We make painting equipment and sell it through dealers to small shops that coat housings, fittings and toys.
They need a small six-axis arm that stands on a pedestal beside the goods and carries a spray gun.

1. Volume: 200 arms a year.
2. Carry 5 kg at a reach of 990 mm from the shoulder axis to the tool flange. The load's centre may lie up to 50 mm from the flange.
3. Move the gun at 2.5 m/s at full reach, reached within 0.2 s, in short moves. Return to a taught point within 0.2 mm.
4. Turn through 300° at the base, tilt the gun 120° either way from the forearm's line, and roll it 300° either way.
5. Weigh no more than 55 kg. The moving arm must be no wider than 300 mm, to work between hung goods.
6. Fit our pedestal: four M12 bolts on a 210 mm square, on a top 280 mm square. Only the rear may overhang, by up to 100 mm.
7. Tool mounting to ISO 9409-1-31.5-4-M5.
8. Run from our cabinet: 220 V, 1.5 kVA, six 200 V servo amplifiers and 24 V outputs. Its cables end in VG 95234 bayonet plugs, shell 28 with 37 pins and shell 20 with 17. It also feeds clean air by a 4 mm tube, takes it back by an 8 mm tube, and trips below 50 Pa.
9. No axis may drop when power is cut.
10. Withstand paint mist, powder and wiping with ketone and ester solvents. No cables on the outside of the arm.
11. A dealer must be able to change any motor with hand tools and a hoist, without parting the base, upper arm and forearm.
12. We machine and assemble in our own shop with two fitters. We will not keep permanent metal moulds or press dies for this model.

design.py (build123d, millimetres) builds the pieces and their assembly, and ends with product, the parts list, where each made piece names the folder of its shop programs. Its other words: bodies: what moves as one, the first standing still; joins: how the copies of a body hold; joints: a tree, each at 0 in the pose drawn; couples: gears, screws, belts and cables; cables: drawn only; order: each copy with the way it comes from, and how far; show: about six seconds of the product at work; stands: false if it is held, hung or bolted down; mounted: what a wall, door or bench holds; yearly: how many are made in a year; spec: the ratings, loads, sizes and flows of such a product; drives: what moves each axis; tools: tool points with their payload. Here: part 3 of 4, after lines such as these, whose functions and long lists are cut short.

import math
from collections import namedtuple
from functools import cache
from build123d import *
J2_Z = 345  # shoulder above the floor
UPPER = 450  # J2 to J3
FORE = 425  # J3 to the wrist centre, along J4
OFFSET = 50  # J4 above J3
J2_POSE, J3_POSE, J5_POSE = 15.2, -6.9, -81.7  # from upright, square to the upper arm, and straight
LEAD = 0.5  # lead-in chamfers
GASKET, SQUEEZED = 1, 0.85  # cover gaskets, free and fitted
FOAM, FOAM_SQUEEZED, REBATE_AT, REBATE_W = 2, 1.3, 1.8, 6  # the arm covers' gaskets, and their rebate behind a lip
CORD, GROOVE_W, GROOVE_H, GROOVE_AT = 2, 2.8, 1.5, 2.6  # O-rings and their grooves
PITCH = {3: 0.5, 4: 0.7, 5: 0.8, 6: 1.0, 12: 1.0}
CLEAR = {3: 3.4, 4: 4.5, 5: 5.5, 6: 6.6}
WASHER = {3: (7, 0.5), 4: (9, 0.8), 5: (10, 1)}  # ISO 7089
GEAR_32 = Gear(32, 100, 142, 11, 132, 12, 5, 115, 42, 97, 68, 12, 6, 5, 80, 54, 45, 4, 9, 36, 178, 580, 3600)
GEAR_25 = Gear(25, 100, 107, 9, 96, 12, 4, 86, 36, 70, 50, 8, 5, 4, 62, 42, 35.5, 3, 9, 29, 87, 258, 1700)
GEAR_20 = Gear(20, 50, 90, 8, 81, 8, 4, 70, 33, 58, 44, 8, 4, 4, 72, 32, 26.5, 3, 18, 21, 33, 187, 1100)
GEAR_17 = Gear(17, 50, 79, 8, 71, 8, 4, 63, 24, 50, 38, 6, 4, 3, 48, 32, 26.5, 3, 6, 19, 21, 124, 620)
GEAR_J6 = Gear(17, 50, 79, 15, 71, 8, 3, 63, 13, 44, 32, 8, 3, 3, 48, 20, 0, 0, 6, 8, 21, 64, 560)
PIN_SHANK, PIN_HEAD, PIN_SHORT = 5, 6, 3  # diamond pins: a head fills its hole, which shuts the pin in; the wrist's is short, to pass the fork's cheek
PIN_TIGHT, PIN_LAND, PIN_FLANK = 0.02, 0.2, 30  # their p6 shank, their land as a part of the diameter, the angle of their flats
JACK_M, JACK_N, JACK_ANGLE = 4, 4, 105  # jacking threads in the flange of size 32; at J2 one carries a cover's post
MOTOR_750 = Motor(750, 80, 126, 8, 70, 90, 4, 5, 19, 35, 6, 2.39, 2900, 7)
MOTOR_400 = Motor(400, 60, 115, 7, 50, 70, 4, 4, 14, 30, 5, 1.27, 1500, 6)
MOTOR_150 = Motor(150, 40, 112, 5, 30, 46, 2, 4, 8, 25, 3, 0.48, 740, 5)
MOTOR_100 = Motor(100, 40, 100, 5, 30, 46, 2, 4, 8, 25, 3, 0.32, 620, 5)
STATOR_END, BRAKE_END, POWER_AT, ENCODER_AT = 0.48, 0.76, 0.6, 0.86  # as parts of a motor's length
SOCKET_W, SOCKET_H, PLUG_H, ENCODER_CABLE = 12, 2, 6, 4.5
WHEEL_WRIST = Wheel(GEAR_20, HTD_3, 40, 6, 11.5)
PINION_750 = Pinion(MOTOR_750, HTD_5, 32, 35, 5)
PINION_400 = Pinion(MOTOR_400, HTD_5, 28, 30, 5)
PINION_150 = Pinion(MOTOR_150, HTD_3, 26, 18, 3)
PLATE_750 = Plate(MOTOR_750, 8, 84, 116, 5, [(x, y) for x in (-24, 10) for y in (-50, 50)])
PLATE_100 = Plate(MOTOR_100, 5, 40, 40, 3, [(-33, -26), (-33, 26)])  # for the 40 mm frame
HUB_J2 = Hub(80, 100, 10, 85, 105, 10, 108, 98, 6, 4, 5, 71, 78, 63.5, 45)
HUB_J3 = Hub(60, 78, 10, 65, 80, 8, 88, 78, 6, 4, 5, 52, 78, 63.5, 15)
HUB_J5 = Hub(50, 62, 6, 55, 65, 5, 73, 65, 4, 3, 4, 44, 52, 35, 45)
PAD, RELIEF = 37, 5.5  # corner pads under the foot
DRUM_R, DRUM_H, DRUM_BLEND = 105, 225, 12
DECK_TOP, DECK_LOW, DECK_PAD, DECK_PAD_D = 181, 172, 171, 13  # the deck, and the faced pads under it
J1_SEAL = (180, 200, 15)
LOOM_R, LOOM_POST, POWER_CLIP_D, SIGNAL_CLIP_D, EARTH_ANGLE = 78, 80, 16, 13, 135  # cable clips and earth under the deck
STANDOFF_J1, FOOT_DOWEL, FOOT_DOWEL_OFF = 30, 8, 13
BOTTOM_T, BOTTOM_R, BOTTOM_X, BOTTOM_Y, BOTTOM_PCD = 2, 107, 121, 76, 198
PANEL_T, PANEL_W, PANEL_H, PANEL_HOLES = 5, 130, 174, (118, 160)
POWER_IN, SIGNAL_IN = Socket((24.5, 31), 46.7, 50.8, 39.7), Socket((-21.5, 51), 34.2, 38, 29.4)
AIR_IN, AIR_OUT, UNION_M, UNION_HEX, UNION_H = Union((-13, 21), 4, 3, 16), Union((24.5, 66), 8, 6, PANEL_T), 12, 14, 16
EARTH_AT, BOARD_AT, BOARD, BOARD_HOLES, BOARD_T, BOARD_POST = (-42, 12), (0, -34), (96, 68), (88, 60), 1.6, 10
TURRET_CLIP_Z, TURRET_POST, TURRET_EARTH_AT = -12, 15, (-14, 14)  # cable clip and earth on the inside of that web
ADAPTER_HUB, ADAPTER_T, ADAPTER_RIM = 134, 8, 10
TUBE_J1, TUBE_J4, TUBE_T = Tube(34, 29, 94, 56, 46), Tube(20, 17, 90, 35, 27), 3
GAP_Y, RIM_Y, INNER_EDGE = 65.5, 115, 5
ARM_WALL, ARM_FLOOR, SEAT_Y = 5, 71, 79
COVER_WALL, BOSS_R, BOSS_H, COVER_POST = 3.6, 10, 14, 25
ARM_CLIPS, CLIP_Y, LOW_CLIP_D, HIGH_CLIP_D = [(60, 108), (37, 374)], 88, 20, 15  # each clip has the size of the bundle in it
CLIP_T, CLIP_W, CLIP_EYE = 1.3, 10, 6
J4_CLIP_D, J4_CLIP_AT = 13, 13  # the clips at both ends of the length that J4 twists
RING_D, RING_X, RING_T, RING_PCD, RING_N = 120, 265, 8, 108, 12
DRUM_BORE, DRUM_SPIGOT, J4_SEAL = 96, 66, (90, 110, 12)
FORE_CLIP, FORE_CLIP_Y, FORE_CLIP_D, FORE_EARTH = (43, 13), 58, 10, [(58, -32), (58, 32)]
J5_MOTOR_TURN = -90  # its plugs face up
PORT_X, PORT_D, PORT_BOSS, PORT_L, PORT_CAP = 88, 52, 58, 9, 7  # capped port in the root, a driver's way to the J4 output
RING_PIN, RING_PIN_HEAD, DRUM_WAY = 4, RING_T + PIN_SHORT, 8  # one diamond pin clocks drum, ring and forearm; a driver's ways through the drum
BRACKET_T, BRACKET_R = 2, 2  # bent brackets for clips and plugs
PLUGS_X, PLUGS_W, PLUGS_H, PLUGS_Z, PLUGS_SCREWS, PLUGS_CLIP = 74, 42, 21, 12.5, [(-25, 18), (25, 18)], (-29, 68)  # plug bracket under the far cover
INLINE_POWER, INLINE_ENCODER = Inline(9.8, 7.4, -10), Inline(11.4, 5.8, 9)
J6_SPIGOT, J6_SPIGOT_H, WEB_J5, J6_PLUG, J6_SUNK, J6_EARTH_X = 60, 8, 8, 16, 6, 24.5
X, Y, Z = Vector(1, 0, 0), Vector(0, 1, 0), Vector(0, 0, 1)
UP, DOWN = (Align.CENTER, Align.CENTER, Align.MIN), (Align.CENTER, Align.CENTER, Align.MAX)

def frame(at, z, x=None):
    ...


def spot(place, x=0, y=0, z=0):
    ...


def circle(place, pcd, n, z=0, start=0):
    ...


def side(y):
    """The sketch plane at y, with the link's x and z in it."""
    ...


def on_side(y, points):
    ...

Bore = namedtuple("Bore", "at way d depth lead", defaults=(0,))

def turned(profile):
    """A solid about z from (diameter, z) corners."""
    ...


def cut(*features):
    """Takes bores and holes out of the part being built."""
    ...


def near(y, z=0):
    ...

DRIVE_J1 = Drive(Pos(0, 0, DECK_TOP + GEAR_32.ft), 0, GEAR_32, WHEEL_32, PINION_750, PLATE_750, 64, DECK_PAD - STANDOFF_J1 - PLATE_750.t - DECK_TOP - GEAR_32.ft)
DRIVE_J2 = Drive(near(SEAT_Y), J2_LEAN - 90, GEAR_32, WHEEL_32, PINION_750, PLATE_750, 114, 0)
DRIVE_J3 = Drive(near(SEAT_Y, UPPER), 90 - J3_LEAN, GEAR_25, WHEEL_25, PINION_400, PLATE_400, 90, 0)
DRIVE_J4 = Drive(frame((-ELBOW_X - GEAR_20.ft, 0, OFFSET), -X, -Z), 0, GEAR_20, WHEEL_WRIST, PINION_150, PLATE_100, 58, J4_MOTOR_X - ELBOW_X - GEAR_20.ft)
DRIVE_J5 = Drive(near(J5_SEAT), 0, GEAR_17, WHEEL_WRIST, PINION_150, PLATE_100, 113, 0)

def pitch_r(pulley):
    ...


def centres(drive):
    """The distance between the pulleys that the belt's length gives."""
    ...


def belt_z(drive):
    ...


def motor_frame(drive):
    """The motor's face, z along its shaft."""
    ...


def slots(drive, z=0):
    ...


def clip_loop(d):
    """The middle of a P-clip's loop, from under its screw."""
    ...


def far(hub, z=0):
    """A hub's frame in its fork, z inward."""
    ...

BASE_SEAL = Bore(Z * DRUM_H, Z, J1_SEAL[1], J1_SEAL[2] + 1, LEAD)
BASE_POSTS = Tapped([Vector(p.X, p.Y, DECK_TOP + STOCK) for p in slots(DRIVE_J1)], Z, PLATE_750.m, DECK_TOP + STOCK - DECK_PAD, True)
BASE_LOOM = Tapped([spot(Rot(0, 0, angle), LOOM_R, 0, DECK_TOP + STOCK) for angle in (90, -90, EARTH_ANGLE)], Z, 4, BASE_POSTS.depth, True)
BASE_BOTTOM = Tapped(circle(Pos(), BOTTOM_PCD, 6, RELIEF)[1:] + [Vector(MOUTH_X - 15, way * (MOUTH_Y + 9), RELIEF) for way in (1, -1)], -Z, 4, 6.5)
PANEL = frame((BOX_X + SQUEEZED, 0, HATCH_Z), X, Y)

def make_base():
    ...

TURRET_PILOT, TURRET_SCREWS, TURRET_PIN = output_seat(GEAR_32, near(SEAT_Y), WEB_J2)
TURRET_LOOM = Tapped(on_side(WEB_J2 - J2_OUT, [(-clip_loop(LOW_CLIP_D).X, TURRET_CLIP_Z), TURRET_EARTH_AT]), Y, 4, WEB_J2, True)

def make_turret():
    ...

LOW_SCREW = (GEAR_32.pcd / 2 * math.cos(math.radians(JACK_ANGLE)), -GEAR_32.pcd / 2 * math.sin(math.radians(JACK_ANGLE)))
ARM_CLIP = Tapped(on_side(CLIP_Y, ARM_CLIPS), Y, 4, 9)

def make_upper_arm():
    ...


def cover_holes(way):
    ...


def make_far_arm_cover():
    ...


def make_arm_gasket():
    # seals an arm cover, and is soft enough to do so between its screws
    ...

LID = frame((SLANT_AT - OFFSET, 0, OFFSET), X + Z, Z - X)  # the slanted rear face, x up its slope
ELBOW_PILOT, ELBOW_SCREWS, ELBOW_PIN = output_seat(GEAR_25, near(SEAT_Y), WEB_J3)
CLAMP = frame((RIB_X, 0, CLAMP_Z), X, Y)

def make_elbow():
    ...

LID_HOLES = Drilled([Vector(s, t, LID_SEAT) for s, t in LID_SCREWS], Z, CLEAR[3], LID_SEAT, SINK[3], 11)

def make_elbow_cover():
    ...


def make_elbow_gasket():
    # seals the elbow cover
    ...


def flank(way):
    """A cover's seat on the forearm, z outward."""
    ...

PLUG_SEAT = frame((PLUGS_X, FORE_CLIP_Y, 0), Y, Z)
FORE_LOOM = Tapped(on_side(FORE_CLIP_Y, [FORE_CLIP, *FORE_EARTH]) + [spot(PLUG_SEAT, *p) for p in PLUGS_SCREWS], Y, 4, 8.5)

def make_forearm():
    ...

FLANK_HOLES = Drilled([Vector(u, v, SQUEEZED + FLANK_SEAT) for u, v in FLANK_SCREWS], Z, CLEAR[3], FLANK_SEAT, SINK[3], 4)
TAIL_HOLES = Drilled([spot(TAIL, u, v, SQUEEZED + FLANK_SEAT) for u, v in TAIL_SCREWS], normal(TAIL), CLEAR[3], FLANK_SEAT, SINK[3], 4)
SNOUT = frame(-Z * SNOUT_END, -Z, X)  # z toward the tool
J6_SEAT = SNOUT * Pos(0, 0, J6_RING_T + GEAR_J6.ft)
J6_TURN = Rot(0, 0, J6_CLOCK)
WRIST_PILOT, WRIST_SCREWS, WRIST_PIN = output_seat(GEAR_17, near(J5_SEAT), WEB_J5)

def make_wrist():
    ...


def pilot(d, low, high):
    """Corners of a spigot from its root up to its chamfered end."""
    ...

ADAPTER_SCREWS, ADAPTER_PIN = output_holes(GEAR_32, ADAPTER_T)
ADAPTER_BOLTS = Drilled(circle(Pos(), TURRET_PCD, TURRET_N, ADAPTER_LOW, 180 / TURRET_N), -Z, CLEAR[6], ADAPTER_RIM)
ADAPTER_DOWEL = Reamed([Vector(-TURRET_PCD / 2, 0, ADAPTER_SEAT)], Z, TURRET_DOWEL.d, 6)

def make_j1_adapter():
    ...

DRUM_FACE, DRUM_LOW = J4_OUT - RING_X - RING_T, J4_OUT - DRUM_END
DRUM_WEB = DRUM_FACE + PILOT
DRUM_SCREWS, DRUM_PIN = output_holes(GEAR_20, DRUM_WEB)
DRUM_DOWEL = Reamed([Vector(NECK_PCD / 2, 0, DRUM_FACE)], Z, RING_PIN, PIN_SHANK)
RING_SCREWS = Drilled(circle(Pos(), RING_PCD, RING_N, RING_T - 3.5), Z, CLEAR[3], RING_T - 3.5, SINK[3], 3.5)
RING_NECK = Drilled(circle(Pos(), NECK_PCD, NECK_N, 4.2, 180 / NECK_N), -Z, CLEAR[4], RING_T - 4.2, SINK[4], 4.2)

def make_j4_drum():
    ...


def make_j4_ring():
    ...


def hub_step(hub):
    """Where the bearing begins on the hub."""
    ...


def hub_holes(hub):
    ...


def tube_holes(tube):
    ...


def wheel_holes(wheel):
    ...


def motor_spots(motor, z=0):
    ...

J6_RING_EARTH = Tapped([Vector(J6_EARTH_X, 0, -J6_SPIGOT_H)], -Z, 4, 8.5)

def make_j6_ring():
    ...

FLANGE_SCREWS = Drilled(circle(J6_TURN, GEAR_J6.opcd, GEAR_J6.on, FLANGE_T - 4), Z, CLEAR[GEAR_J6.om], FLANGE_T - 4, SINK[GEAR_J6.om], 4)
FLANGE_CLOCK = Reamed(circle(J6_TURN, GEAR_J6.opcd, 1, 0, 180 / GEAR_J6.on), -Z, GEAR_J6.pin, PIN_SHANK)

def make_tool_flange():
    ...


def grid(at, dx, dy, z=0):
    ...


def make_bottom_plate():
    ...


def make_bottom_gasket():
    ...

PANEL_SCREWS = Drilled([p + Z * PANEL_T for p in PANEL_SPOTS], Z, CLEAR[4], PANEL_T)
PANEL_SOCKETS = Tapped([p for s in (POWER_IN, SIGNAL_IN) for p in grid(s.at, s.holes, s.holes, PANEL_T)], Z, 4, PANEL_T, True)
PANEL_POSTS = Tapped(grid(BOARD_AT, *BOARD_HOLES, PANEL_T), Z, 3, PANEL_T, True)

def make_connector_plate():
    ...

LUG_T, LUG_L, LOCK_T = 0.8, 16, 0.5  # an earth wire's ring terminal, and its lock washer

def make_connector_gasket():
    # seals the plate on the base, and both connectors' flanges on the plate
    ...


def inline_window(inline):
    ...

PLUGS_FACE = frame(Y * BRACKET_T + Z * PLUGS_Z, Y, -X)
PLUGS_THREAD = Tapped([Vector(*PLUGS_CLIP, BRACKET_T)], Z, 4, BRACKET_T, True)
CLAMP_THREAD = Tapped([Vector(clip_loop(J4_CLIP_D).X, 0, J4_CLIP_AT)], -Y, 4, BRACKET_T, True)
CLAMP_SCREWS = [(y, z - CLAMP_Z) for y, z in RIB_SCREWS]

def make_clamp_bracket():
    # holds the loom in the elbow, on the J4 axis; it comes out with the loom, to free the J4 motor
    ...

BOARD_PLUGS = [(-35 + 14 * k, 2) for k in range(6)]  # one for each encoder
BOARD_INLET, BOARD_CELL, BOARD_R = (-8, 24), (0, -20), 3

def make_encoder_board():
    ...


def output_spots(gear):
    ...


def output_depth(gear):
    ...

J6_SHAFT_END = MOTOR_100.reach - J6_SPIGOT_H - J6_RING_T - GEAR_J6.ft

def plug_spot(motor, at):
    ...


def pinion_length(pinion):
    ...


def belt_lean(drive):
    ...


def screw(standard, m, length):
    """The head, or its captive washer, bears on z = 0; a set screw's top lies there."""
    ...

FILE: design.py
@cache
def dowel(d, length):
    return turned([(0, 0), (d - 0.8, 0), (d, 0.4), (d, length - 0.4), (d - 0.8, length), (0, length)])


def diamond_pin(d, head):
    """The round shank lies under z = 0. The head bears on two lands toward y, and is relieved along x, where the pilot beside it sets the place."""
    land = PIN_LAND * d / 2
    with BuildPart() as pin:
        add(turned([(0, -PIN_SHANK), (d - 2 * LEAD, -PIN_SHANK), (d + PIN_TIGHT, LEAD - PIN_SHANK), (d + PIN_TIGHT, 0), *pilot(d, 0, head), (0, head)]))
        with BuildSketch():
            Circle(d)
            waist = land + d / 2 * math.tan(math.radians(PIN_FLANK))
            Polygon((waist, 0), (land, d / 2), (-land, d / 2), (-waist, 0), (-land, -d / 2), (land, -d / 2), align=None, mode=Mode.SUBTRACT)
        extrude(amount=head, mode=Mode.SUBTRACT)
    return pin.part


STANDOFFS = {"Motor standoff": (5, STANDOFF_J1, 8), "Clip standoff": (4, LOOM_POST, 8), "Turret standoff": (4, TURRET_POST, 8), "Cover standoff": (4, COVER_POST, 8),
             "Board standoff": (3, BOARD_POST, PANEL_T)}
ACROSS = {3: 5.5, 4: 7, 5: 8}


def standoff_depth(m, length):
    return min(3 * m, length - m)


def standoff(m, length, stud):
    """Hexagon from z = 0 up, with a stud below."""
    with BuildPart() as post:
        with BuildSketch():
            RegularPolygon(ACROSS[m] / 2, 6, major_radius=False)
        extrude(amount=length)
        Cylinder(m / 2, stud, align=DOWN)
        cut(Bore(Z * length, Z, m, standoff_depth(m, length)))
    return post.part


def p_clip(d):
    loop = clip_loop(d)
    with BuildPart() as clip:
        with BuildSketch(Plane.XZ):
            with Locations((loop.X, loop.Z)):
                Circle(d / 2 + CLIP_T)
            Polygon((loop.X + 1, 0), (5.5, 0), (5.5, 2 * CLIP_T), (loop.X + 1, 2 * CLIP_T), align=None)
            with Locations((loop.X, loop.Z)):
                Circle(d / 2, mode=Mode.SUBTRACT)
        extrude(amount=CLIP_W / 2, both=True)
        Hole(CLEAR[4] / 2)
    return clip.part


SOCKET_T, SOCKET_BACK, SOCKET_NOSE = 4, 15, 23


def receptacle(socket):
    """The flange's front face is z = 0."""
    with BuildPart() as shell:
        with BuildSketch():
            RectangleRounded(socket.flange, socket.flange, 4)
            with GridLocations(socket.holes, socket.holes, 2, 2):
                Circle(CLEAR[4] / 2, mode=Mode.SUBTRACT)
        extrude(amount=-SOCKET_T)
        add(turned([(0, -SOCKET_BACK), (socket.shell - 8, -SOCKET_BACK), (socket.shell - 5, -SOCKET_T), (socket.shell, -SOCKET_T), (socket.shell, SOCKET_NOSE),
                    (socket.shell - 7, SOCKET_NOSE), (socket.shell - 7, 8), (0, 8)]))
        with Locations((0, socket.shell / 2 - 3.5, 8)):  # key
            Box(2, 3, 12, align=UP)
    return shell.part


INLINE_FRONT, INLINE_SEAT, INLINE_MOUTH, INLINE_BACK, EAR_T, BARB = -7, 5, 10, 18, 0.7, 0.4


def inline_socket(inline):
    """Goes through its window toward +z until its flange lies behind the bracket; two ears catch on z = 0."""
    edge, catch, tip = inline_window(inline)[0] / 2, 0.1, 0.5 - BRACKET_T
    ear = [(0, INLINE_MOUTH - 2), (edge - 0.1 - EAR_T, INLINE_MOUTH - 2), (edge - 0.1 - EAR_T, tip), (edge - 0.1, tip), (edge - 0.1, catch), (edge + BARB, catch), (edge + BARB, catch + 0.3),
           (edge - 0.1, catch + 3), (edge - 0.1, INLINE_MOUTH - 1), (edge - 0.6, INLINE_MOUTH), (0, INLINE_MOUTH)]
    with BuildPart() as socket:
        with BuildSketch(Plane.XZ):
            Polygon(*ear, align=None)
            mirror(about=Plane.YZ)
        extrude(amount=2, both=True)
        with Locations((0, 0, INLINE_FRONT)):
            Box(inline.w, inline.h, INLINE_MOUTH - INLINE_FRONT, align=UP)
        with Locations((0, 0, -BRACKET_T)):
            Box(2 * edge + 3, inline.h, 1, align=DOWN)
        with Locations((0, 0, INLINE_SEAT)):
            Box(inline.w - 1.6, inline.h - 1.6, INLINE_MOUTH, align=UP, mode=Mode.SUBTRACT)
    return socket.part


def inline_plug(inline):
    with BuildPart() as plug:
        with Locations((0, 0, INLINE_SEAT)):
            Box(inline.w - 1.7, inline.h - 1.7, INLINE_MOUTH - INLINE_SEAT, align=UP)
        with Locations((0, 0, INLINE_MOUTH)):
            Box(inline.w, inline.h, INLINE_BACK - INLINE_MOUTH, align=UP)
        with Locations((0, inline.h / 2 + 1, INLINE_SEAT + 2)):  # latch
            Box(3.4, 2, INLINE_BACK - INLINE_SEAT - 3, align=UP)
    return plug.part


LUG_BEND, LUG_RISE = 7, 12  # of the angled terminal


def earth_lug(length, barrel):
    with BuildPart() as lug:
        with BuildSketch():
            Circle(4)
            Rectangle(length, 4, align=(Align.MIN, Align.CENTER))
            Circle(2.15, mode=Mode.SUBTRACT)
        extrude(amount=LUG_T)
        add(barrel)
    return lug.part


def make_earth_lug():
    return earth_lug(LUG_L, frame((LUG_L, 0, 2.2), -X) * Cylinder(2.1, 8, align=UP))


def make_angled_earth_lug():
    return earth_lug(LUG_BEND, Pos(LUG_BEND, 0, LUG_T / 2) * Cylinder(2.1, LUG_RISE, align=UP))


def make_lock_washer():
    # DIN 6798 A for M4, with its teeth pressed flat
    with BuildPart() as washer:
        with BuildSketch():
            Circle(4)
            Circle(2.15, mode=Mode.SUBTRACT)
            with PolarLocations(4, 11):
                Rectangle(2, 0.4, mode=Mode.SUBTRACT)
        extrude(amount=LOCK_T)
    return washer.part


Link = namedtuple("Link", "body place")
BASE = Link("base", Pos())
TURRET = Link("turret", Pos(0, 0, J2_Z))
ARM = Link("upper arm", TURRET.place * Rot(0, J2_POSE, 0))
ELBOW = Link("elbow", ARM.place * Pos(0, 0, UPPER) * Rot(0, J3_POSE, 0))
FOREARM = Link("forearm", ELBOW.place * Pos(-FORE, 0, OFFSET))
WRIST = Link("wrist", FOREARM.place * Rot(0, 90 + J5_POSE, 0))
FLANGE = Link("flange", WRIST.place)

places, bodies, joins, order, spinners, couples, drives, bought_screws, bought_pins = {}, {"base": []}, [], [], [], [], {}, {}, {}


def xyz(v):
    return [round(c, 4) for c in v]


def heading(link, way):
    return xyz(spot(link.place, *way) - link.place.position)


def put(name, link, *where):
    """Copies of a piece on a link; gives their names."""
    copies = []
    for place in where or [Pos()]:
        places.setdefault(name, []).append(link.place * place)
        copies.append(f"{name}-{len(places[name])}")
    bodies.setdefault(link.body, []).extend(copies)
    return copies


def step(steps, copies, link=None, way=None, travel=0, **more):
    steps.append({"put": copies, **({"from": heading(link, way), "travel": travel} if travel else {}), **more})
    return copies


def group(steps, name, inner, link, way=None, travel=0, **more):
    steps.append({"group": name, "steps": inner})
    step(steps, ["@" + name], link, way, travel, **more)


def screws(steps, link, spots, way, m, length, standard="ISO4762", travel=0, **more):
    """Every screw goes in with medium-strength thread-locker, which also seals the holes that are tapped through."""
    name = {"ISO4762": "Screw", "SEMS": "Washer screw", "ISO7380": "Button screw", "ISO4026": "Set screw"}[standard] + f" M{m}x{length}"
    bought_screws[name] = (standard, m, length)
    return step(steps, put(name, link, *[frame(p, way) for p in spots]), link, way, 0 if more else travel or length + 2, **more)


def within(link, place, body=None):
    return Link(body or link.body, link.place * place)


def spinner(name, link, axis):
    spinners.append({"name": name, "type": "hinge", "on": link.body, "moves": name, "at": xyz(axis.place.position), "axis": heading(axis, Z)})


def tooth_angles(drive):
    """Where a tooth of the belt lies on each pulley."""
    pitch, a, run = drive.wheel.belt.pitch, belt_lean(drive), centres(drive) * math.cos(belt_lean(drive))
    first = (0.5 * pitch - run) % pitch
    return 90 - math.degrees(a - pitch / 2 / pitch_r(drive.wheel)), 90 - math.degrees(a + first / pitch_r(drive.pinion))


def pin_in(steps, link, hole, copy, head=PIN_HEAD):
    """A diamond pin, pressed into a link while that lies on the bench, with its relief toward the joint's axis."""
    name, at = f"Diamond pin {hole.d}x{PIN_SHANK + head}", hole.spots[0]
    bought_pins[name] = (hole.d, head)
    pin = step(steps, put(name, link, frame(at, hole.way, at - hole.way * at.dot(hole.way))), link, hole.way, PIN_SHANK + 2)
    joins.append([pin[0], copy, "press"])


def reducer(axis, drive, link, output):
    """A reducer with its pulley, made ready on the bench. output: its seat as the other link carries it."""
    gear, wheel, steps = drive.gear, drive.wheel, []
    name, seat = f"Reducer {gear.size}", within(link, drive.seat)
    shaft = within(seat, Rot(0, 0, drive.turn + tooth_angles(drive)[0]), f"{axis} input")
    _, out, wave = step(steps, put(f"{name} housing", seat) + put(f"{name} output", output) + put(f"{name} wave generator", shaft))
    end = within(shaft, Pos(0, 0, -gear.ft - gear.inz) * Rot(180, 0, 0))
    pulley = step(steps, put("Wrist pulley" if wheel is WHEEL_WRIST else f"Pulley {gear.size}", end), end, Z, 10)
    screws(steps, end, wheel_holes(wheel).spots, Z, gear.im, 16 if wheel is WHEEL_WRIST else 25)
    spinner(shaft.body, link, seat)
    couples.append({"follows": shaft.body, "drive": axis, "ratio": -gear.ratio, "between": [wave, out], "unit": True})
    return steps, pulley[0]


def servo(steps, axis, motor, case, rotor):
    name = f"Motor {motor.watts} W"
    copies = [put(f"{name} {part}", case)[0] for part in ("stator", "brake", "encoder", "power plug", "encoder plug")] + put(f"{name} rotor", rotor)
    step(steps, copies)
    spinner(rotor.body, case, case)
    drives[axis] = [copies[0], copies[-1]]
    return copies[-1]


motors = {}


def motor_unit(axis, drive, link, turn=0):
    """A motor with its plate and pulley, made ready on the bench."""
    pinion, motor, steps = drive.pinion, drive.pinion.motor, []
    face, belt = within(link, motor_frame(drive)), pinion.belt
    case = motors[axis] = within(face, Rot(0, 0, turn))
    rotor = within(face, Rot(0, 0, tooth_angles(drive)[1] * (1 if drive.motor_z else -1)), f"{axis} rotor")
    servo(steps, axis, motor, case, rotor)
    hub = within(rotor, Pos(0, 0, abs(belt_z(drive) - drive.motor_z) - belt.hub - belt.rim - belt.w / 2 - 1))
    pulley = step(steps, put(f"Motor pulley {pinion.teeth} x {belt.pitch}", hub), hub, Z, motor.reach)
    screws(steps, hub, [Vector(0, motor.shaft / 2 + pinion.m + 1, belt.hub / 2)], Y, pinion.m, pinion.m + 1, "ISO4026")
    step(steps, put(f"Motor plate {drive.plate.motor.watts}", face), face, Z, motor.reach + 15)
    screws(steps, case, motor_spots(motor, -motor.flange), -Z, motor.m, (motor.flange + drive.plate.t) // 2 * 2)
    return steps, pulley[0]


def belt_on(steps, axis, drive, link, pinion, wheel):
    belt = put(f"Belt {axis}", link, drive.seat * Rot(0, 0, drive.turn) * Pos(0, 0, belt_z(drive)))
    step(steps, belt, in_place="wound")  # an endless belt, laid over the pulleys and tightened by sliding the motor plate
    couples.append({"follows": f"{axis} rotor", "drive": f"{axis} input", "between": [pinion, wheel], "belt": belt[0]})


def far_bearing(hub, fork, z, inner, link):
    """Bearing and seal go into the inner link before it enters the fork."""
    at = Pos(0, 0, hub_step(hub))
    outer, race = put(f"Bearing {hub.d} outer ring", inner, far(hub) * at) + put(f"Bearing {hub.d} inner ring", fork, far(hub, z) * at)
    step(link, [outer, race], inner, Y, 25)
    seal = step(link, put(f"Seal {hub.track}", inner, far(hub) * at * Rot(180, 0, 0)), inner, Y, 12)
    joins.extend([copy, inner.body.capitalize() + "-1", "press"] for copy in (seal[0], outer))


def fork_joint(axis, drive, hub, fork, z, inner, holes, lengths):
    """The reducer comes through the near side of the fork, its output is screwed through the far bore."""
    gear, seat = drive.gear, within(fork, drive.seat)
    bench, wheel = reducer(axis, drive, fork, within(inner, near(-drive.seat.position.Y)))
    group(order, f"{axis} reducer", bench, fork, -Y, 100)
    screws(order, seat, circle(Pos(), gear.pcd, gear.n, -gear.ft), -Z, gear.m, lengths[0])
    screws(order, inner, holes.spots, Y, gear.om, lengths[1], travel=140)
    sleeve, bench = within(fork, far(hub, z)), []
    step(bench, put(f"{axis} hub", sleeve))
    step(bench, put(f"O-ring {hub.track - 2 * GROOVE_H:g}", sleeve, Pos(0, 0, GROOVE_AT + GROOVE_W / 2)), in_place="opened")  # stretched over the hub into its groove
    group(order, f"{axis} support", bench, fork, Y, 80)
    screws(order, sleeve, hub_holes(hub).spots, -Z, hub.m, lengths[2])
    return wheel


def fork_motor(axis, drive, fork, wheel, length, turn=0):
    bench, pinion = motor_unit(axis, drive, fork, turn)
    group(order, f"{axis} motor", bench, fork, -Y, drive.pinion.motor.length + 45)
    belt_on(order, axis, drive, fork, pinion, wheel)
    screws(order, fork, slots(drive, drive.plate.t), -Y, drive.plate.m, length, "SEMS")


def tube_in(steps, name, tube, link, z):
    liner = within(link, Pos(0, 0, z))
    step(steps, put(name, liner), liner, Z, tube.length + 5)
    screws(steps, liner, tube_holes(tube).spots, Z, 3, 10)


def earth(steps, link, place, length, travel=10, name="Earth lug"):
    """A ring terminal under a screw of its own, on a toothed washer that bites into a bare face."""
    seat, lug = within(link, place), within(link, place * Pos(0, 0, LOCK_T))
    step(steps, put("Lock washer", seat), seat, Z, travel)
    step(steps, put(name, lug), lug, Z, travel)
    screws(steps, lug, [Z * LUG_T], Z, 4, length, travel=travel)
    return lug


def clip_on(steps, link, place, d, length, travel=20):
    """A cushioned clip, screwed shut round its bundle. Gives its frame."""
    clip = within(link, place)
    step(steps, put(f"Cable clip {d}", clip), clip, Z, travel)
    screws(steps, clip, [Z * 2 * CLIP_T], Z, 4, length)
    return place


# The flanges of the reducers, and the faces of J4 drum and ring, go together with anaerobic sealant, which keeps the purge air in
# ---------------------------------------------------------------- J1
step(order, put("Base", BASE))
J1_OUTPUT = Link(TURRET.body, DRIVE_J1.seat)
ADAPTER = within(J1_OUTPUT, Pos(0, 0, GEAR_32.outz))
bench, j1_wheel = reducer("J1", DRIVE_J1, BASE, J1_OUTPUT)
group(order, "J1 reducer", bench, BASE, Z, 90)
screws(order, BASE, circle(DRIVE_J1.seat, GEAR_32.pcd, GEAR_32.n), Z, GEAR_32.m, 20)
joins.append([step(order, put(f"Seal {J1_SEAL[0]}", BASE, Pos(0, 0, DRUM_H - BASE_SEAL.depth)), BASE, Z, 30)[0], "Base-1", "press"])
bench = []
step(bench, put("J1 adapter", ADAPTER))
pin_in(bench, ADAPTER, ADAPTER_PIN, "J1 adapter-1")
joins.append([step(bench, put("Dowel 6x12", ADAPTER, Pos(ADAPTER_DOWEL.spots[0] - Z * ADAPTER_DOWEL.depth)), BASE, Z, 12)[0], "J1 adapter-1", "press"])
group(order, "adapter", bench, BASE, Z, 40)
screws(order, ADAPTER, ADAPTER_SCREWS.spots, Z, GEAR_32.om, 16)
tube_in(order, "J1 cable tube", TUBE_J1, ADAPTER, ADAPTER_T)
bench = []
step(bench, put("Turret", TURRET))
pin_in(bench, TURRET, TURRET_PIN, "Turret-1")
far_bearing(HUB_J2, ARM, 0, TURRET, bench)
group(order, "turret", bench, BASE, Z, 40)

screws(order, ADAPTER, ADAPTER_BOLTS.spots, -Z, 6, 20, travel=240)
step(order, put("Motor standoff", BASE, *[frame((p.X, p.Y, DECK_PAD), -Z) for p in BASE_POSTS.spots]), BASE, -Z, 185)
bench, pinion = motor_unit("J1", DRIVE_J1, BASE)
group(order, "J1 motor", bench, BASE, -Z, 180)
belt_on(order, "J1", DRIVE_J1, BASE, pinion, j1_wheel)
screws(order, BASE, slots(DRIVE_J1), -Z, PLATE_750.m, 16, "SEMS")
*CLIP_SEATS, EARTH_SEAT = [Vector(p.X, p.Y, DECK_PAD) for p in BASE_LOOM.spots]
BASE_LUG = earth(order, BASE, frame(EARTH_SEAT, -Z, -Y), 8)
step(order, put("Clip standoff", BASE, *[frame(p, -Z) for p in CLIP_SEATS]), BASE, -Z, 185)
BASE_CLIP_FRAMES = [frame(p - Z * LOOM_POST, -Z, way * Y) for p, way in zip(CLIP_SEATS, (1, -1))]
for d, place in zip((POWER_CLIP_D, SIGNAL_CLIP_D), BASE_CLIP_FRAMES):
    clip_on(order, BASE, place, d, 8, 100)

# ---------------------------------------------------------------- J2 and J3
step(order, put("Upper arm", ARM), ARM, Z, 180)
j2_wheel = fork_joint("J2", DRIVE_J2, HUB_J2, ARM, 0, TURRET, TURRET_SCREWS, (20, 20, 12))
TURRET_LUG = earth(order, TURRET, frame(TURRET_LOOM.spots[1], Y, -Z), 8, 120)
step(order, put("Turret standoff", TURRET, frame(TURRET_LOOM.spots[0], Y)), TURRET, Y, 130)
TURRET_CLIP = clip_on(order, TURRET, frame(TURRET_LOOM.spots[0] + Y * TURRET_POST, Y, X), LOW_CLIP_D, 8, 120)
bench = []
step(bench, put("Elbow", ELBOW))
pin_in(bench, ELBOW, ELBOW_PIN, "Elbow-1")
far_bearing(HUB_J3, ARM, UPPER, ELBOW, bench)
group(order, "elbow", bench, ARM, Z, 160)
j3_wheel = fork_joint("J3", DRIVE_J3, HUB_J3, ARM, UPPER, ELBOW, ELBOW_SCREWS, (16, 16, 12))
fork_motor("J2", DRIVE_J2, ARM, j2_wheel, 16)
fork_motor("J3", DRIVE_J3, ARM, j3_wheel, 12)

# ---------------------------------------------------------------- J4
J4_OUTPUT = Link(FOREARM.body, ELBOW.place * DRIVE_J4.seat)
DRUM = within(J4_OUTPUT, Pos(0, 0, GEAR_20.outz))
RING = within(DRUM, Pos(0, 0, DRUM_FACE))
bench, j4_wheel = reducer("J4", DRIVE_J4, ELBOW, J4_OUTPUT)
group(order, "J4 reducer", bench, ELBOW, -X, 45)
screws(order, ELBOW, circle(DRIVE_J4.seat, GEAR_20.pcd, GEAR_20.n), -X, GEAR_20.m, 16)
# the motor goes in and out under the elbow cover, nose down, with the belt hung on its pulley
bench, pinion = motor_unit("J4", DRIVE_J4, ELBOW)
J4_PIVOT, J4_TILT, J4_WAY_OUT = (-75, 0, 54), 25, (150, 0, 62)
group(order, "J4 motor", bench, ELBOW, turn={"at": xyz(spot(ELBOW.place, *J4_PIVOT)), "axis": heading(ELBOW, -Y), "angle": J4_TILT}, path=[heading(ELBOW, J4_WAY_OUT)])
belt_on(order, "J4", DRIVE_J4, ELBOW, pinion, j4_wheel)
screws(order, ELBOW, slots(DRIVE_J4), X, PLATE_100.m, 12, "SEMS", travel=140)
# the ring goes on the drum before the forearm's root stands over its screws
bench = []
step(bench, put("J4 drum", DRUM))
pin_in(bench, DRUM, DRUM_PIN, "J4 drum-1")
pin_in(bench, DRUM, DRUM_DOWEL, "J4 drum-1", RING_PIN_HEAD)
tube_in(bench, "J4 cable tube", TUBE_J4, DRUM, DRUM_WEB)
step(bench, put("J4 ring", RING), RING, Z, 20)
screws(bench, RING, RING_SCREWS.spots, Z, 3, 10)
step(bench, put("Forearm", FOREARM), RING, Z, 10)
screws(bench, RING, RING_NECK.spots, -Z, 4, 12, travel=65)
joins.append([step(bench, put(f"Seal {J4_SEAL[0]}", DRUM, Pos(0, 0, DRUM_LOW + J4_SEAL[2]) * Rot(180, 0, 0)), DRUM, -Z, 55)[0], "J4 drum-1", "press"])
group(order, "forearm", bench, DRUM, Z, 95)
screws(order, DRUM, DRUM_SCREWS.spots, Z, GEAR_20.om, 18, travel=210)
joins.append([step(order, put("Sealing cap", FOREARM, frame(X * PORT_X, X)), FOREARM, -X, 15)[0], "Forearm-1", "press"])
HANGER, bench = within(ELBOW, CLAMP), []
step(bench, put("Clamp bracket", HANGER))
ELBOW_CLIP = CLAMP * clip_on(bench, HANGER, frame(CLAMP_THREAD.spots[0], -Y, -X), J4_CLIP_D, 6)
group(order, "clamp bracket", bench, HANGER, Z, 90)
screws(order, HANGER, [Vector(*at, BRACKET_T) for at in CLAMP_SCREWS], Z, 3, 8, travel=50)

# ---------------------------------------------------------------- J5 and J6
bench = []
step(bench, put("Wrist", WRIST))
pin_in(bench, WRIST, WRIST_PIN, "Wrist-1", PIN_SHORT)
far_bearing(HUB_J5, FOREARM, 0, WRIST, bench)
group(order, "wrist", bench, FOREARM, -X, 125)
j5_wheel = fork_joint("J5", DRIVE_J5, HUB_J5, FOREARM, 0, WRIST, WRIST_SCREWS, (16, 14, 10))
fork_motor("J5", DRIVE_J5, FOREARM, j5_wheel, 10, J5_MOTOR_TURN)
NOSE, J6_GEAR = within(WRIST, SNOUT), within(WRIST, J6_SEAT * J6_TURN)
TOOL_FLANGE = within(FLANGE, J6_SEAT * Pos(0, 0, GEAR_J6.outz))
motors["J6"] = within(NOSE, Pos(0, 0, -J6_SPIGOT_H))
bench = []
servo(bench, "J6", MOTOR_100, motors["J6"], Link("J6 rotor", motors["J6"].place))
step(bench, put("J6 ring", NOSE), NOSE, Z, 30)
screws(bench, motors["J6"], motor_spots(MOTOR_100, -MOTOR_100.flange), -Z, MOTOR_100.m, 12)
J6_LUG = earth(bench, NOSE, frame(J6_RING_EARTH.spots[0], -Z, -Y), 8, 110, "Angled earth lug")
step(bench, put(f"O-ring {J6_SPIGOT - 2 * GROOVE_H:g}", NOSE, Pos(0, 0, -GROOVE_AT - GROOVE_W / 2)), in_place="opened")  # stretched over the spigot into its groove
j6_unit = put("J6 reducer housing", J6_GEAR) + put("J6 reducer output", FLANGE, J6_SEAT * J6_TURN) + put("J6 reducer wave generator", within(WRIST, J6_SEAT, "J6 rotor"))
step(bench, j6_unit, NOSE, Z, 20)
screws(bench, Link("J6 rotor", J6_GEAR.place), [Z * (J6_SHAFT_END + 4)], Z, 3, 10, travel=30)
pinned = []
step(pinned, put("Tool flange", TOOL_FLANGE))
pin_in(pinned, TOOL_FLANGE, FLANGE_CLOCK, "Tool flange-1")
group(bench, "tool flange", pinned, NOSE, Z, 10)
screws(bench, TOOL_FLANGE, FLANGE_SCREWS.spots, Z, GEAR_J6.om, 10)
# the motor is plugged on the bench; its two leads and the earth wire go ahead through the snout and out of the J5 hub, and are drawn on as it follows
group(order, "J6 drive", bench, NOSE, Z, 120)
screws(order, J6_GEAR, circle(Pos(), GEAR_J6.pcd, GEAR_J6.n, -J6_SUNK), Z, GEAR_J6.m, 25)
couples.append({"follows": "J6 rotor", "drive": "J6", "ratio": -GEAR_J6.ratio, "between": j6_unit[:0:-1], "unit": True})

# ---------------------------------------------------------------- clips and covers
LOW_CLIP, HIGH_CLIP = [clip_on(order, ARM, frame(p, Y, X), d, 10, 40) for p, d in zip(ARM_CLIP.spots, (LOW_CLIP_D, HIGH_CLIP_D))]
FORK_CLIP = clip_on(order, FOREARM, frame(FORE_LOOM.spots[0], Y, Z), FORE_CLIP_D, 10, 40)
FORE_LUGS = [earth(order, FOREARM, frame(p, Y, way), 8, 20) for p, way in zip(on_side(FORE_CLIP_Y, FORE_EARTH), (X, -Z))]
SHELF, bench = within(FOREARM, PLUG_SEAT), []
PLUGS = within(SHELF, PLUGS_FACE)
step(bench, put("Plug bracket", SHELF))
for name, inline in (("Inline", INLINE_POWER), ("Inline encoder", INLINE_ENCODER)):
    at = Pos(-inline.at, 0, 0)
    socket, plug = put(f"{name} socket", PLUGS, at) + put(f"{name} plug", PLUGS, at)
    step(bench, [socket], PLUGS, -Z, 15)
    step(bench, [plug], PLUGS, Z, 15)
    joins.append([socket, "Plug bracket-1", "snap"])
ROOT_CLIP = PLUG_SEAT * clip_on(bench, SHELF, frame(PLUGS_THREAD.spots[0], Z, -X), J4_CLIP_D, 6)
group(order, "plug bracket", bench, SHELF, Z, 30)
screws(order, SHELF, [Vector(*at, BRACKET_T) for at in PLUGS_SCREWS], Z, 4, 8)
step(order, put("Cover standoff", ARM, frame(on_side(-SEAT_Y - GEAR_32.ft, [LOW_SCREW])[0], -Y)), ARM, -Y, 40)
for way, name in ((-1, "Near arm cover"), (1, "Far arm cover")):
    cover = within(ARM, frame(Y * way * RIM_Y, way * Y, -way * X))
    step(order, put("Arm gasket", ARM, side(way * RIM_Y + FOAM * (way > 0)).location), ARM, way * Y, 20)
    step(order, put(name, cover), cover, Z, 20)
    holes, plugs = cover_holes(-way)
    screws(order, cover, holes.spots, Z, 4, 12)
    screws(order, cover, [p - Z * 0.3 for p in plugs.spots], Z, 3, 4, "ISO4026")
for way in (-1, 1):
    cover = within(FOREARM, flank(way))
    step(order, put("Forearm gasket", cover), cover, Z, 30)
    step(order, put("Forearm cover", cover), cover, Z, 30)
    for holes in (FLANK_HOLES, TAIL_HOLES):
        screws(order, cover, holes.spots, holes.way, 3, 10)
cover = within(ELBOW, LID * Pos(0, 0, SQUEEZED))
step(order, put("Elbow gasket", ELBOW, LID), cover, Z, 20)
step(order, put("Elbow cover", cover), cover, Z, 20)
screws(order, cover, LID_HOLES.spots, Z, 3, 10)
step(order, put("Bottom gasket", BASE, Pos(0, 0, RELIEF - GASKET)), BASE, -Z, 10)
step(order, put("Bottom plate", BASE, Pos(0, 0, RELIEF - SQUEEZED - BOTTOM_T)), BASE, -Z, 10)
screws(order, BASE, [p - Z * (SQUEEZED + BOTTOM_T) for p in BASE_BOTTOM.spots], -Z, 4, 8, "ISO7380")

# ---------------------------------------------------------------- connector plate with the board
REAR = within(BASE, PANEL)
CARD = within(REAR, Pos(*BOARD_AT, -BOARD_POST) * Rot(0, 180, 0))
bench = []
step(bench, put("Connector plate", REAR))
step(bench, put("Connector gasket", REAR, Pos(0, 0, -GASKET)), REAR, -Z, 10)
# the connectors go in from behind, so the loom comes off the plate whole, and the J1 belt passes over its ends
step(bench, put("Power connector", REAR, Pos(*POWER_IN.at, -SQUEEZED)) + put("Signal connector", REAR, Pos(*SIGNAL_IN.at, -SQUEEZED)), REAR, -Z, 30)
screws(bench, REAR, [Vector(p.X, p.Y, -SQUEEZED - SOCKET_T) for p in PANEL_SOCKETS.spots], -Z, 4, 10)
PANEL_LUG = earth(bench, REAR, frame(EARTH_AT, -Z, X), 6)
for name, union in (("Air inlet", AIR_IN), ("Air outlet", AIR_OUT)):
    step(bench, put(name, REAR, Pos(*union.at, PANEL_T)), REAR, Z, 20)
step(bench, put("Board standoff", REAR, *[frame((p.X, p.Y, 0), -Z) for p in PANEL_POSTS.spots]), REAR, -Z, 10)
step(bench, put("Encoder board", CARD), CARD, Z, 15)
screws(bench, CARD, grid((0, 0), *BOARD_HOLES, BOARD_T), Z, 3, 6)
group(order, "connector plate", bench, REAR, Z, 40)
screws(order, REAR, PANEL_SCREWS.spots, Z, 4, 12)


# ================================================================ harness
def point(link, at, way):
    return [link.body, xyz(spot(link.place, *at)), heading(link, Vector(way).normalized())]


def abreast(stations, a, b):
    """A cable's points in the loom, a and b off its middle."""
    points = []
    for link, at, way, across in stations:
        way = Vector(way).normalized()
        up = way.cross(Vector(across)).normalized()
        points.append(point(link, Vector(at) + up.cross(way) * a + up * b, way))
    return points


MOTOR_OF = {"J1": MOTOR_750, "J2": MOTOR_750, "J3": MOTOR_400, "J4": MOTOR_150, "J5": MOTOR_150, "J6": MOTOR_100}
EARTH_WIRE, CONTACTS, AIR, BOND = 3, -SQUEEZED - SOCKET_BACK, ("air", 1), ("forearm", 0)
PINS = dict(zip([*MOTOR_OF, "forearm", "turret", "base", "plate"], circle(Pos(*POWER_IN.at), 26, 10, CONTACTS)))


def thickness(name, signal):
    return AIR_IN.tube if (name, signal) == AIR else ENCODER_CABLE if signal else MOTOR_OF[name].cable if name in MOTOR_OF else EARTH_WIRE


def lanes(d, ring, core=()):
    """Where each lead lies in a bundle of diameter d: round its outside, or in its core."""
    found = {}
    for layer, across in ((ring, d), (core, d / 2 * (len(core) > 1))):
        run, total = 0, sum(thickness(*lead) for lead in layer)
        for lead in layer:
            t = thickness(*lead)
            r, angle, run = max(across - t, 0) / 2, 2 * math.pi * (run + t / 2) / total, run + t
            found[lead] = r * math.cos(angle), r * math.sin(angle)
    return found


def pairs(*axes):
    return [(axis, signal) for axis in axes for signal in (0, 1)]


IN_BASE = {**lanes(POWER_CLIP_D, [(name, 0) for name in ("J2", "base", "J3", "J4", "forearm", "J5", "J6", "turret")]), **lanes(SIGNAL_CLIP_D, [(axis, 1) for axis in list(MOTOR_OF)[1:]] + [AIR])}
IN_SHOULDER = {**lanes(LOW_CLIP_D, pairs("J2", "J3", "J4", "J5"), pairs("J6") + [AIR, BOND]), ("turret", 0): (-12, 0)}
IN_ELBOW = lanes(HIGH_CLIP_D, pairs("J4", "J5", "J6") + [BOND], [AIR])
IN_FOREARM = lanes(J4_CLIP_D, pairs("J5", "J6") + [AIR, BOND])
IN_WRIST = lanes(FORE_CLIP_D, [("J6", 1), AIR, ("J6", 0), BOND])


def gripped(link, clip, d, way, across):
    """The stations on both sides of a clip."""
    return [(link, spot(clip, *clip_loop(d)) + way * end * CLIP_W / 2, way, across) for end in (-1, 1)]


LOOM_Y, ROOT_Z = CLIP_Y + clip_loop(LOW_CLIP_D).Z, spot(ROOT_CLIP, *clip_loop(J4_CLIP_D)).Z
TO_TURRET = [(BASE, (0, 0, 135), Z, X), (TURRET, (0, 0, -100), Z, X)]
TO_SHOULDER = [*TO_TURRET, *gripped(TURRET, TURRET_CLIP, LOW_CLIP_D, Z, X), (TURRET, (0, 26, 19), Y, X),
               (ARM, (0, LOOM_Y - 32, 0), Y, X), (ARM, (10, LOOM_Y, 38), (0.45, 0, 1), X), *gripped(ARM, LOW_CLIP, LOW_CLIP_D, Z, X)]
UP_ARM = [(ARM, (40, LOOM_Y, 260), Z, X)]
TO_ELBOW = [*gripped(ARM, HIGH_CLIP, HIGH_CLIP_D, Z, X), (ARM, (6, LOOM_Y - 3, UPPER - 32), (-0.35, 0, 1), X), (ARM, (0, LOOM_Y - 35, UPPER), -Y, X)]
TO_FOREARM = [(ELBOW, (10, 40, 10), (0.5, -0.6, 0.6), X), (ELBOW, (34, 24, 42), (0.1, -0.7, 0.7), X), *gripped(ELBOW, ELBOW_CLIP, J4_CLIP_D, -X, -Y),
              (ELBOW, (-62, 0, OFFSET), -X, -Y), (FOREARM, (RING_X, 0, 0), -X, -Y), (FOREARM, (218, -12, -8), (-1, 0, -0.3), -Y), (FOREARM, (170, 36, ROOT_Z), Y, -X),
              *gripped(FOREARM, ROOT_CLIP, J4_CLIP_D, -X, -Y)]
TO_WRIST = [*gripped(FOREARM, FORK_CLIP, FORE_CLIP_D, -X, -Y), (FOREARM, (16, 67, 0), (-1, -0.1, 0), -Y), (FOREARM, (0, 48, 0), -Y, X)]


def from_plate(name, signal):
    """From a pin, a board's plug or the air inlet to the clip under the deck, by a loop that lets the plate come 130 out."""
    s, lane = -1 if signal else 1, IN_BASE.get((name, signal), (0, 0))
    if (name, signal) == AIR:
        points = [point(REAR, (*AIR_IN.at, PANEL_T - AIR_IN.stud), -Z), point(BASE, (146, -12, 160), (-0.3, 0, 1)), point(BASE, (136, -32, 182), -Y), *abreast([(BASE, (130, -56, 150), -Z, Y)], *lane)]
    elif signal:
        plug = (*BOARD_PLUGS[list(MOTOR_OF).index(name)], BOARD_T + 7)
        up, down = Vector(150, spot(CARD.place, *plug).Y, 125), Vector(128, -56, 122)
        points = [point(CARD, plug, Z), point(BASE, up - Z * 22, Z), point(BASE, up, Z), point(BASE, (up + down) / 2 + Z * min((up - down).length / 2, 28), down - up)]
        points += abreast([(BASE, down, -Z, Y)], *lane)
    else:
        points = [point(REAR, PINS[name], -Z), *abreast([(BASE, (131, 2, 178), (-0.5, 0, 1), Y), (BASE, (120, 30, 204), (-0.3, 1, 0), -Z), (BASE, (114, 57, 175), -Z, -Y)], *lane)]
    if name == "J1":
        return points
    clip = gripped(BASE, BASE_CLIP_FRAMES[signal], (POWER_CLIP_D, SIGNAL_CLIP_D)[signal], -X, -s * Y)
    return points + abreast([(BASE, (134, s * 56, 72), -Z, -s * Y), (BASE, (100, s * 56, 40), -X, -s * Y), (BASE, (55, s * 60, 62), (-1, 0, 0.9), -s * Y), *clip], *lane)


def to_tube(name, signal):
    """The slack bow under the J1 tube."""
    s, (a, b) = -1 if signal else 1, IN_SHOULDER[name, signal]
    return [point(BASE, (a - 38, s * 30 + b / 2, 80 + b / 2), (0, -s, 0.1)), point(BASE, (a - 12, s * 3 + b, 101), (0.65, -s * 0.25, 0.7))]


def loom(lead):
    """A lead's way from the connector plate, as far as it runs with the others."""
    points = from_plate(*lead) + to_tube(*lead) + abreast(TO_SHOULDER, *IN_SHOULDER[lead])
    for stations, bundle in ((UP_ARM, IN_SHOULDER), (TO_ELBOW, IN_ELBOW), (TO_FOREARM, IN_FOREARM)):
        if lead in bundle and lead[0] != "J2":
            points += abreast(stations, *bundle[lead])
    return points


def leads(axis, signal):
    """The cable to a motor's plug; those of J6 are in two lengths, which meet on the bracket in the forearm."""
    motor, case, s = MOTOR_OF[axis], motors[axis], 1 if signal else -1
    plug, flank_y = plug_spot(motor, ENCODER_AT if signal else POWER_AT), SOCKET_W / 2 + 1
    if axis == "J1":
        low = spot(case.place, *plug).Z
        return [from_plate(axis, signal) + [point(BASE, (112, -s * 54, low + 24), (-0.5, 0, -0.85)), point(BASE, (52, -s * 54, low), -X), point(BASE, (24, -s * 26, low), s * Y), point(case, plug - Y * s * flank_y, s * Y)]]
    points = loom((axis, signal))
    tail = [point(case, plug - Z * 30, Z), point(case, plug - Z * flank_y, Z)] if signal else [point(case, plug + Vector(-2, -19, -34), Z), point(case, plug - Y * flank_y, (0, 0.6, 0.8))]
    if axis in ("J2", "J3"):
        return [points + tail]
    if axis == "J4":
        end = spot(motor_frame(DRIVE_J4), *plug)
        return [points + [point(ELBOW, (end.X / 2, 38, 16), (0.4 * signal, -0.6, 0.8)), point(ELBOW, end + Y * flank_y, (0, -1, 0.2))]]
    if axis == "J5":
        end = spot(motor_frame(DRIVE_J5) * Rot(0, 0, J5_MOTOR_TURN), *plug)
        x = end.X - 12 * (1 - signal)
        tail = [point(FOREARM, end + Y * flank_y, -Y)] if signal else [point(FOREARM, (x, 48, end.Z + 2), -Y), point(FOREARM, (x, end.Y + 22, end.Z), -Y), point(FOREARM, end - X * flank_y, (0.45, -1, 0))]
        return [points + [point(FOREARM, (x, 69, 6), Z), *tail]]
    at = -(INLINE_ENCODER if signal else INLINE_POWER).at
    end, y = spot(SNOUT * Pos(0, 0, -J6_SPIGOT_H), *plug), -11 * (1 - signal)
    arch = [point(WRIST, (18.5, 20.5, 2.6 * s), (1, -1, 0.2)), point(WRIST, (29, y / 2 + 2, 24), (0, -0.3, 1)), point(WRIST, (10, y, 49), -X), point(WRIST, (end.X + 15, y, 49), -X)]
    arch += [point(WRIST, end + Z * flank_y, -Z)] if signal else [point(WRIST, (end.X - 2, y, 32), -Z), point(WRIST, (end.X - 1, y, 16), -Z), point(WRIST, end - Y * flank_y, (0, 0.5, -0.9))]
    return [points + [point(PLUGS, (at, 0, INLINE_BACK), -Z)], [point(PLUGS, (at, 0, INLINE_FRONT), (-at / 25, -0.3, -1)), *abreast(TO_WRIST, *IN_WRIST[axis, signal]), *arch]]


def crimp(lug):
    return point(lug, (LUG_L, 0, 2.2), -X)


# The loom is one finished and tested piece, drawn in from the base, which the order leaves out
# Its plugs pass the J4 tube one after another, the two inline plugs first. It is clipped on both sides of J1 to J4 and before J5, and greased in a braided sleeve where it twists.
cables = [{"d": thickness(axis, signal), "finish": "green rubber" if signal else "black rubber", "through": through} for axis in MOTOR_OF for signal in (0, 1) for through in leads(axis, signal)]
cables.append({"d": 6, "finish": "green rubber", "through": [point(REAR, (*SIGNAL_IN.at, CONTACTS), -Z), point(REAR, (-8, 22, -42), (0.4, -1, 0)), point(CARD, (*BOARD_INLET, BOARD_T + 9), -Z)]})
cables += [{"d": EARTH_WIRE, "finish": "green and yellow plastic", "through": through} for through in (
    [point(REAR, PINS["plate"], -Z), point(REAR, (16, 14, -32), (-1, -0.2, 0)), point(REAR, (-6, 12, -16), (-0.7, 0, 0.7)), crimp(PANEL_LUG)],
    [*from_plate("base", 0), point(BASE, (-55, 30, 120), (-0.1, -0.5, 1)), point(BASE, (-55, 20, 155), Z), crimp(BASE_LUG)],
    [*from_plate("turret", 0), *to_tube("turret", 0), *abreast(TO_TURRET, *IN_SHOULDER["turret", 0]), point(TURRET, (-14, -14, -36), (0, -0.4, 1)), crimp(TURRET_LUG)],
    [*loom(BOND), point(FOREARM, (96, 66, -31), -X), crimp(FORE_LUGS[0])],
    [point(FORE_LUGS[1], (LUG_L, 0, 2.2), X), *abreast(TO_WRIST, *IN_WRIST[BOND]), point(WRIST, (17, 22, -7), (1, -0.8, -0.4)), point(WRIST, (27, 9, -24), (0, -0.3, -1)), point(J6_LUG, (LUG_BEND, 0, LUG_RISE), -Z)])]
# the purge air leaves its tube in the wrist, and sweeps back through every link to the outlet
cables.append({"d": AIR_IN.tube, "finish": "blue plastic", "through": [*loom(AIR), point(FOREARM, (PLUGS_X + 4, 69, -PLUGS_W / 2 - 4), -X), *abreast(TO_WRIST, *IN_WRIST[AIR]), point(WRIST, (-18.5, 20.5, 0), (-1, -1, 0)), point(WRIST, (-33, 4, -6), (-0.5, -1, -0.3))]})


# ================================================================ pieces
def made(material, finish, *names):
    return {name: {"folder": name.lower().replace(" ", "_"), "material": material, "finish": finish} for name in names}


def female(spots, way, m, depth):
    return [{"male": False, "d": m, "pitch": PITCH[m], "from": xyz(p), "to": xyz(p - way * depth)} for p in spots]


def male(m, length):
    return [{"male": True, "d": m, "pitch": PITCH[m], "from": [0, 0, 0], "to": [0, 0, -length]}]


def unit(bought, material, finish, grams, **more):
    return {"bought": bought, "material": material, "finish": finish, "grams": round(grams, 1), **more}


ORANGE = "#ff6a0d paint"
pieces = {
    **made("aluminium A356", ORANGE, "Base", "Turret", "Upper arm", "Near arm cover", "Far arm cover", "Elbow", "Elbow cover", "Forearm", "Forearm cover", "Wrist"),
    **made("aluminium 6061-T6", ORANGE, "J4 drum", "J4 ring"),
    **made("aluminium 6061-T6", "aluminium", "Motor plate 750", "Motor plate 400", "Motor plate 100", "Connector plate"),
    **made("aluminium 6061-T6", "black anodised", "J1 adapter", "Pulley 32", "Pulley 25", "Wrist pulley"),
    **made("steel C45", "blackened steel", "J2 hub", "J3 hub", "J5 hub", "J6 ring", "Tool flange"),
    **made("acetal (POM)", "white plastic", "J1 cable tube", "J4 cable tube"),
    **made("mild steel S235", "zinc steel", "Bottom plate", "Plug bracket", "Clamp bracket"),
    # the flat gaskets are EPDM, which bears ketones and esters; those of the arm are its closed-cell foam
    **made("foam", "black foam", "Arm gasket"),
    **made("rubber EPDM", "black rubber", "Forearm gasket", "Elbow gasket", "Bottom gasket", "Connector gasket"),
    **made("FR4", "green plastic", "Encoder board"),
    **{name: {"bought": f"{standard} M{m}x{length}", "finish": "blackened steel"} for name, (standard, m, length) in bought_screws.items() if standard != "SEMS"},
    **{name: unit(f"socket screw M{m} x {length} with captive washer, class 12.9", "alloy steel", "blackened steel", 0.006 * m**2 * (length + 3 * m), threads=male(m, length - WASHER[m][1]))
       for name, (standard, m, length) in bought_screws.items() if standard == "SEMS"},
    **{name: {"bought": "ISO2338 " + name.split()[1]} for name in places if name.startswith("Dowel")},
    **{name: unit(f"diamond locating pin, hardened and ground, shank {d} p6 x {PIN_SHANK}, diamond head {d} e7 x {head}", "tool steel", "ground steel", 0.0055 * d**2 * (PIN_SHANK + head))
       for name, (d, head) in bought_pins.items()},
    **{name: {"bought": f"ORING {name.split()[1]}x{CORD}", "material": "rubber EPDM"} for name in places if name.startswith("O-ring")},
    **{name: unit(f"male-female hexagon standoff M{m} x {length} + {stud}, {ACROSS[m]} across flats, steel", "steel", "zinc steel", 0.0064 * ACROSS[m] ** 2 * length,
                  threads=female([Z * length], Z, m, standoff_depth(m, length)) + male(m, stud)) for name, (m, length, stud) in STANDOFFS.items()},
    "Power connector": unit("sealed bayonet receptacle VG 95234 for rear mounting, shell 28, 37 pins, keyed, 13 A, 500 V", "aluminium", "dark green paint", 95),
    "Signal connector": unit("sealed bayonet receptacle VG 95234 for rear mounting, shell 20, 17 pins, keyed, 13 A, 500 V", "aluminium", "dark green paint", 50),
    **{f"Inline {half}": unit("wire-to-wire power connector pair, 3 mm pitch, 6 ways, keyed and latched, with panel ears, 5 A, 600 V", "PA6", "black plastic", 1.5) for half in ("socket", "plug")},
    **{f"Inline encoder {half}": unit("wire-to-wire signal connector pair, 2.5 mm pitch, 8 ways, keyed and latched, with panel ears, 3 A, 250 V", "PA6", "white plastic", 1.2) for half in ("socket", "plug")},
    **{name: unit(f"push-in {kind} union for {union.tube} mm air tube, M12 x 1, with its sealing ring", "brass", "nickel", 18, threads=male(UNION_M, union.stud))
       for name, kind, union in (("Air inlet", "bulkhead", AIR_IN), ("Air outlet", "stud", AIR_OUT))},
    "Sealing cap": unit(f"rubber-covered steel sealing cap {PORT_D} x {PORT_CAP}, EPDM", "rubber EPDM", "black rubber", 18),
    "Lock washer": unit("serrated lock washer DIN 6798 A for M4, 4.3 x 8 x 0.5", "spring steel", "zinc steel", 0.1),
    "Earth lug": unit("crimp ring terminal for M4, 1.5 mm2, protective earth", "copper", "tin", 1),
    "Angled earth lug": unit("crimp ring terminal for M4, angled 90 degrees, 1.5 mm2, protective earth", "copper", "tin", 1),
    **{f"Cable clip {d}": unit(f"cushioned nylon P-clip {d} mm, 10 wide, M4, black", "PA6", "black plastic", d / 12) for d in (LOW_CLIP_D, HIGH_CLIP_D, J4_CLIP_D, FORE_CLIP_D, POWER_CLIP_D, SIGNAL_CLIP_D)},
}
for name, gear in (("Reducer 32", GEAR_32), ("Reducer 25", GEAR_25), ("Reducer 20", GEAR_20), ("Reducer 17", GEAR_17), ("J6 reducer", GEAR_J6)):
    kind = "keyed input" if gear is GEAR_J6 else f"hollow shaft {gear.bore}"
    sold = f"strain wave reducer, sealed high-torque unit size {gear.size} on a crossed roller bearing, {gear.ratio} to 1, {gear.rated} N m, tilting moment {gear.tilt} N m, {kind}"
    jack = female(circle(Pos(), gear.pcd, JACK_N, -gear.ft, JACK_ANGLE), -Z, JACK_M, gear.ft) if gear is GEAR_32 else []
    rim = [] if gear is GEAR_J6 else female(circle(Pos(), gear.ipcd, 6, -gear.ft - gear.inz), -Z, gear.im, 2 * gear.im + 0.5)
    shares = (0.82, 0.11, 0.07) if gear is GEAR_J6 else (0.65, 0.25, 0.1)
    pieces[f"{name} housing"] = unit(sold, "alloy steel", "blackened steel", shares[0] * gear.grams, threads=jack)
    pieces[f"{name} output"] = unit(sold, "bearing steel", "blackened steel" if gear is GEAR_J6 else "bright steel", shares[1] * gear.grams,
                                    threads=female(output_spots(gear), Z, gear.om, output_depth(gear)))
    pieces[f"{name} wave generator"] = unit(sold, "alloy steel", "bright steel", shares[2] * gear.grams, threads=rim)
for motor in (MOTOR_750, MOTOR_400, MOTOR_150, MOTOR_100):
    sold = f"AC servo motor {motor.watts} W 200 V, {motor.torque} N m, 3000 rpm (6000 top), with 24 V holding brake, 17-bit absolute encoder and keyed plugs with cable clamps"
    for part, material, finish, share in (("stator", "steel", "black paint", 0.51), ("brake", "steel", "aluminium", 0.22), ("encoder", "PBT-GF30", "red plastic", 0.07)):
        pieces[f"Motor {motor.watts} W {part}"] = unit(sold, material, finish, share * motor.grams)
    for part in ("power plug", "encoder plug"):
        pieces[f"Motor {motor.watts} W {part}"] = unit(sold, "PA6", "white plastic", 2)
    pieces[f"Motor {motor.watts} W rotor"] = unit(sold, "alloy steel", "bright steel", 0.2 * motor.grams, threads=female([Z * motor.reach], Z, 3, 8))

for pinion in (PINION_750, PINION_400, PINION_150):
    motor, belt = pinion.motor, pinion.belt
    sold = f"timing pulley HTD {belt.pitch}M, {pinion.teeth} teeth, {belt.w} mm belt, bore {motor.shaft}, keyway"
    set_screw = female([Vector(0, pinion.hub_d / 2, belt.hub / 2)], Y, pinion.m, (pinion.hub_d - motor.shaft) / 2)
    pieces[f"Motor pulley {pinion.teeth} x {belt.pitch}"] = unit(sold, "aluminium 6061", "aluminium", 0.007 * pitch_r(pinion) ** 2 * pinion_length(pinion), threads=set_screw)
for axis, drive in (("J1", DRIVE_J1), ("J2", DRIVE_J2), ("J3", DRIVE_J3), ("J4", DRIVE_J4), ("J5", DRIVE_J5)):
    belt = drive.wheel.belt
    sold = f"antistatic timing belt HTD {belt.pitch}M, {belt.w} wide, endless, {belt.pitch * drive.teeth} long, {drive.teeth} teeth"
    pieces[f"Belt {axis}"] = unit(sold, "rubber", "black rubber", 0.0007 * belt.pitch**2 * belt.w * drive.teeth)
for hub in (HUB_J2, HUB_J3, HUB_J5):
    sold = f"thin section ball bearing {hub.d} x {hub.od} x {hub.b}, sealed both sides"
    for ring in ("outer", "inner"):
        pieces[f"Bearing {hub.d} {ring} ring"] = unit(sold, "bearing steel", "ground steel", 0.0021 * (hub.od**2 - hub.d**2) * hub.b)
SEALS = [J1_SEAL, *[(hub.track, hub.seal_od, hub.seal) for hub in (HUB_J2, HUB_J3)], J4_SEAL, (HUB_J5.track, HUB_J5.seal_od, HUB_J5.seal)]
for d, od, b in SEALS:
    pieces[f"Seal {d}"] = unit(f"rotary shaft seal {d} x {od} x {b}, FKM", "rubber FKM", "brown rubber", 0.0012 * (od**2 - d**2) * b)


def placed(name, piece):
    return [place * piece for place in places[name]]


def fasteners(name):
    return placed(name, screw(*bought_screws[name]))


def pins(name):
    return placed(name, diamond_pin(*bought_pins[name]))


if __name__ == "__main__":
    assembly = Compound(children=[
        BASE.place * make_base(),  # Base-1
        ADAPTER.place * make_j1_adapter(),  # J1 adapter-1
        TURRET.place * make_turret(),  # Turret-1
        ARM.place * make_upper_arm(),  # Upper arm-1
        ELBOW.place * make_elbow(),  # Elbow-1
        DRUM.place * make_j4_drum(),  # J4 drum-1
        FOREARM.place * make_forearm(),  # Forearm-1
        RING.place * make_j4_ring(),  # J4 ring-1
        WRIST.place * make_wrist(),  # Wrist-1
        NOSE.place * make_j6_ring(),  # J6 ring-1
        TOOL_FLANGE.place * make_tool_flange(),  # Tool flange-1
        *placed("Arm gasket", make_arm_gasket()),  # Arm gasket
        *placed("Bottom gasket", make_bottom_gasket()),  # Bottom gasket
        *placed("Bottom plate", make_bottom_plate()),  # Bottom plate
        *placed("Clamp bracket", make_clamp_bracket()),  # Clamp bracket
        *placed("Connector gasket", make_connector_gasket()),  # Connector gasket
        *placed("Connector plate", make_connector_plate()),  # Connector plate
        *placed("Elbow cover", make_elbow_cover()),  # Elbow cover
        *placed("Elbow gasket", make_elbow_gasket()),  # Elbow gasket
        *placed("Encoder board", make_encoder_board()),  # Encoder board
        *placed("Far arm cover", make_far_arm_cover()),  # Far arm cover
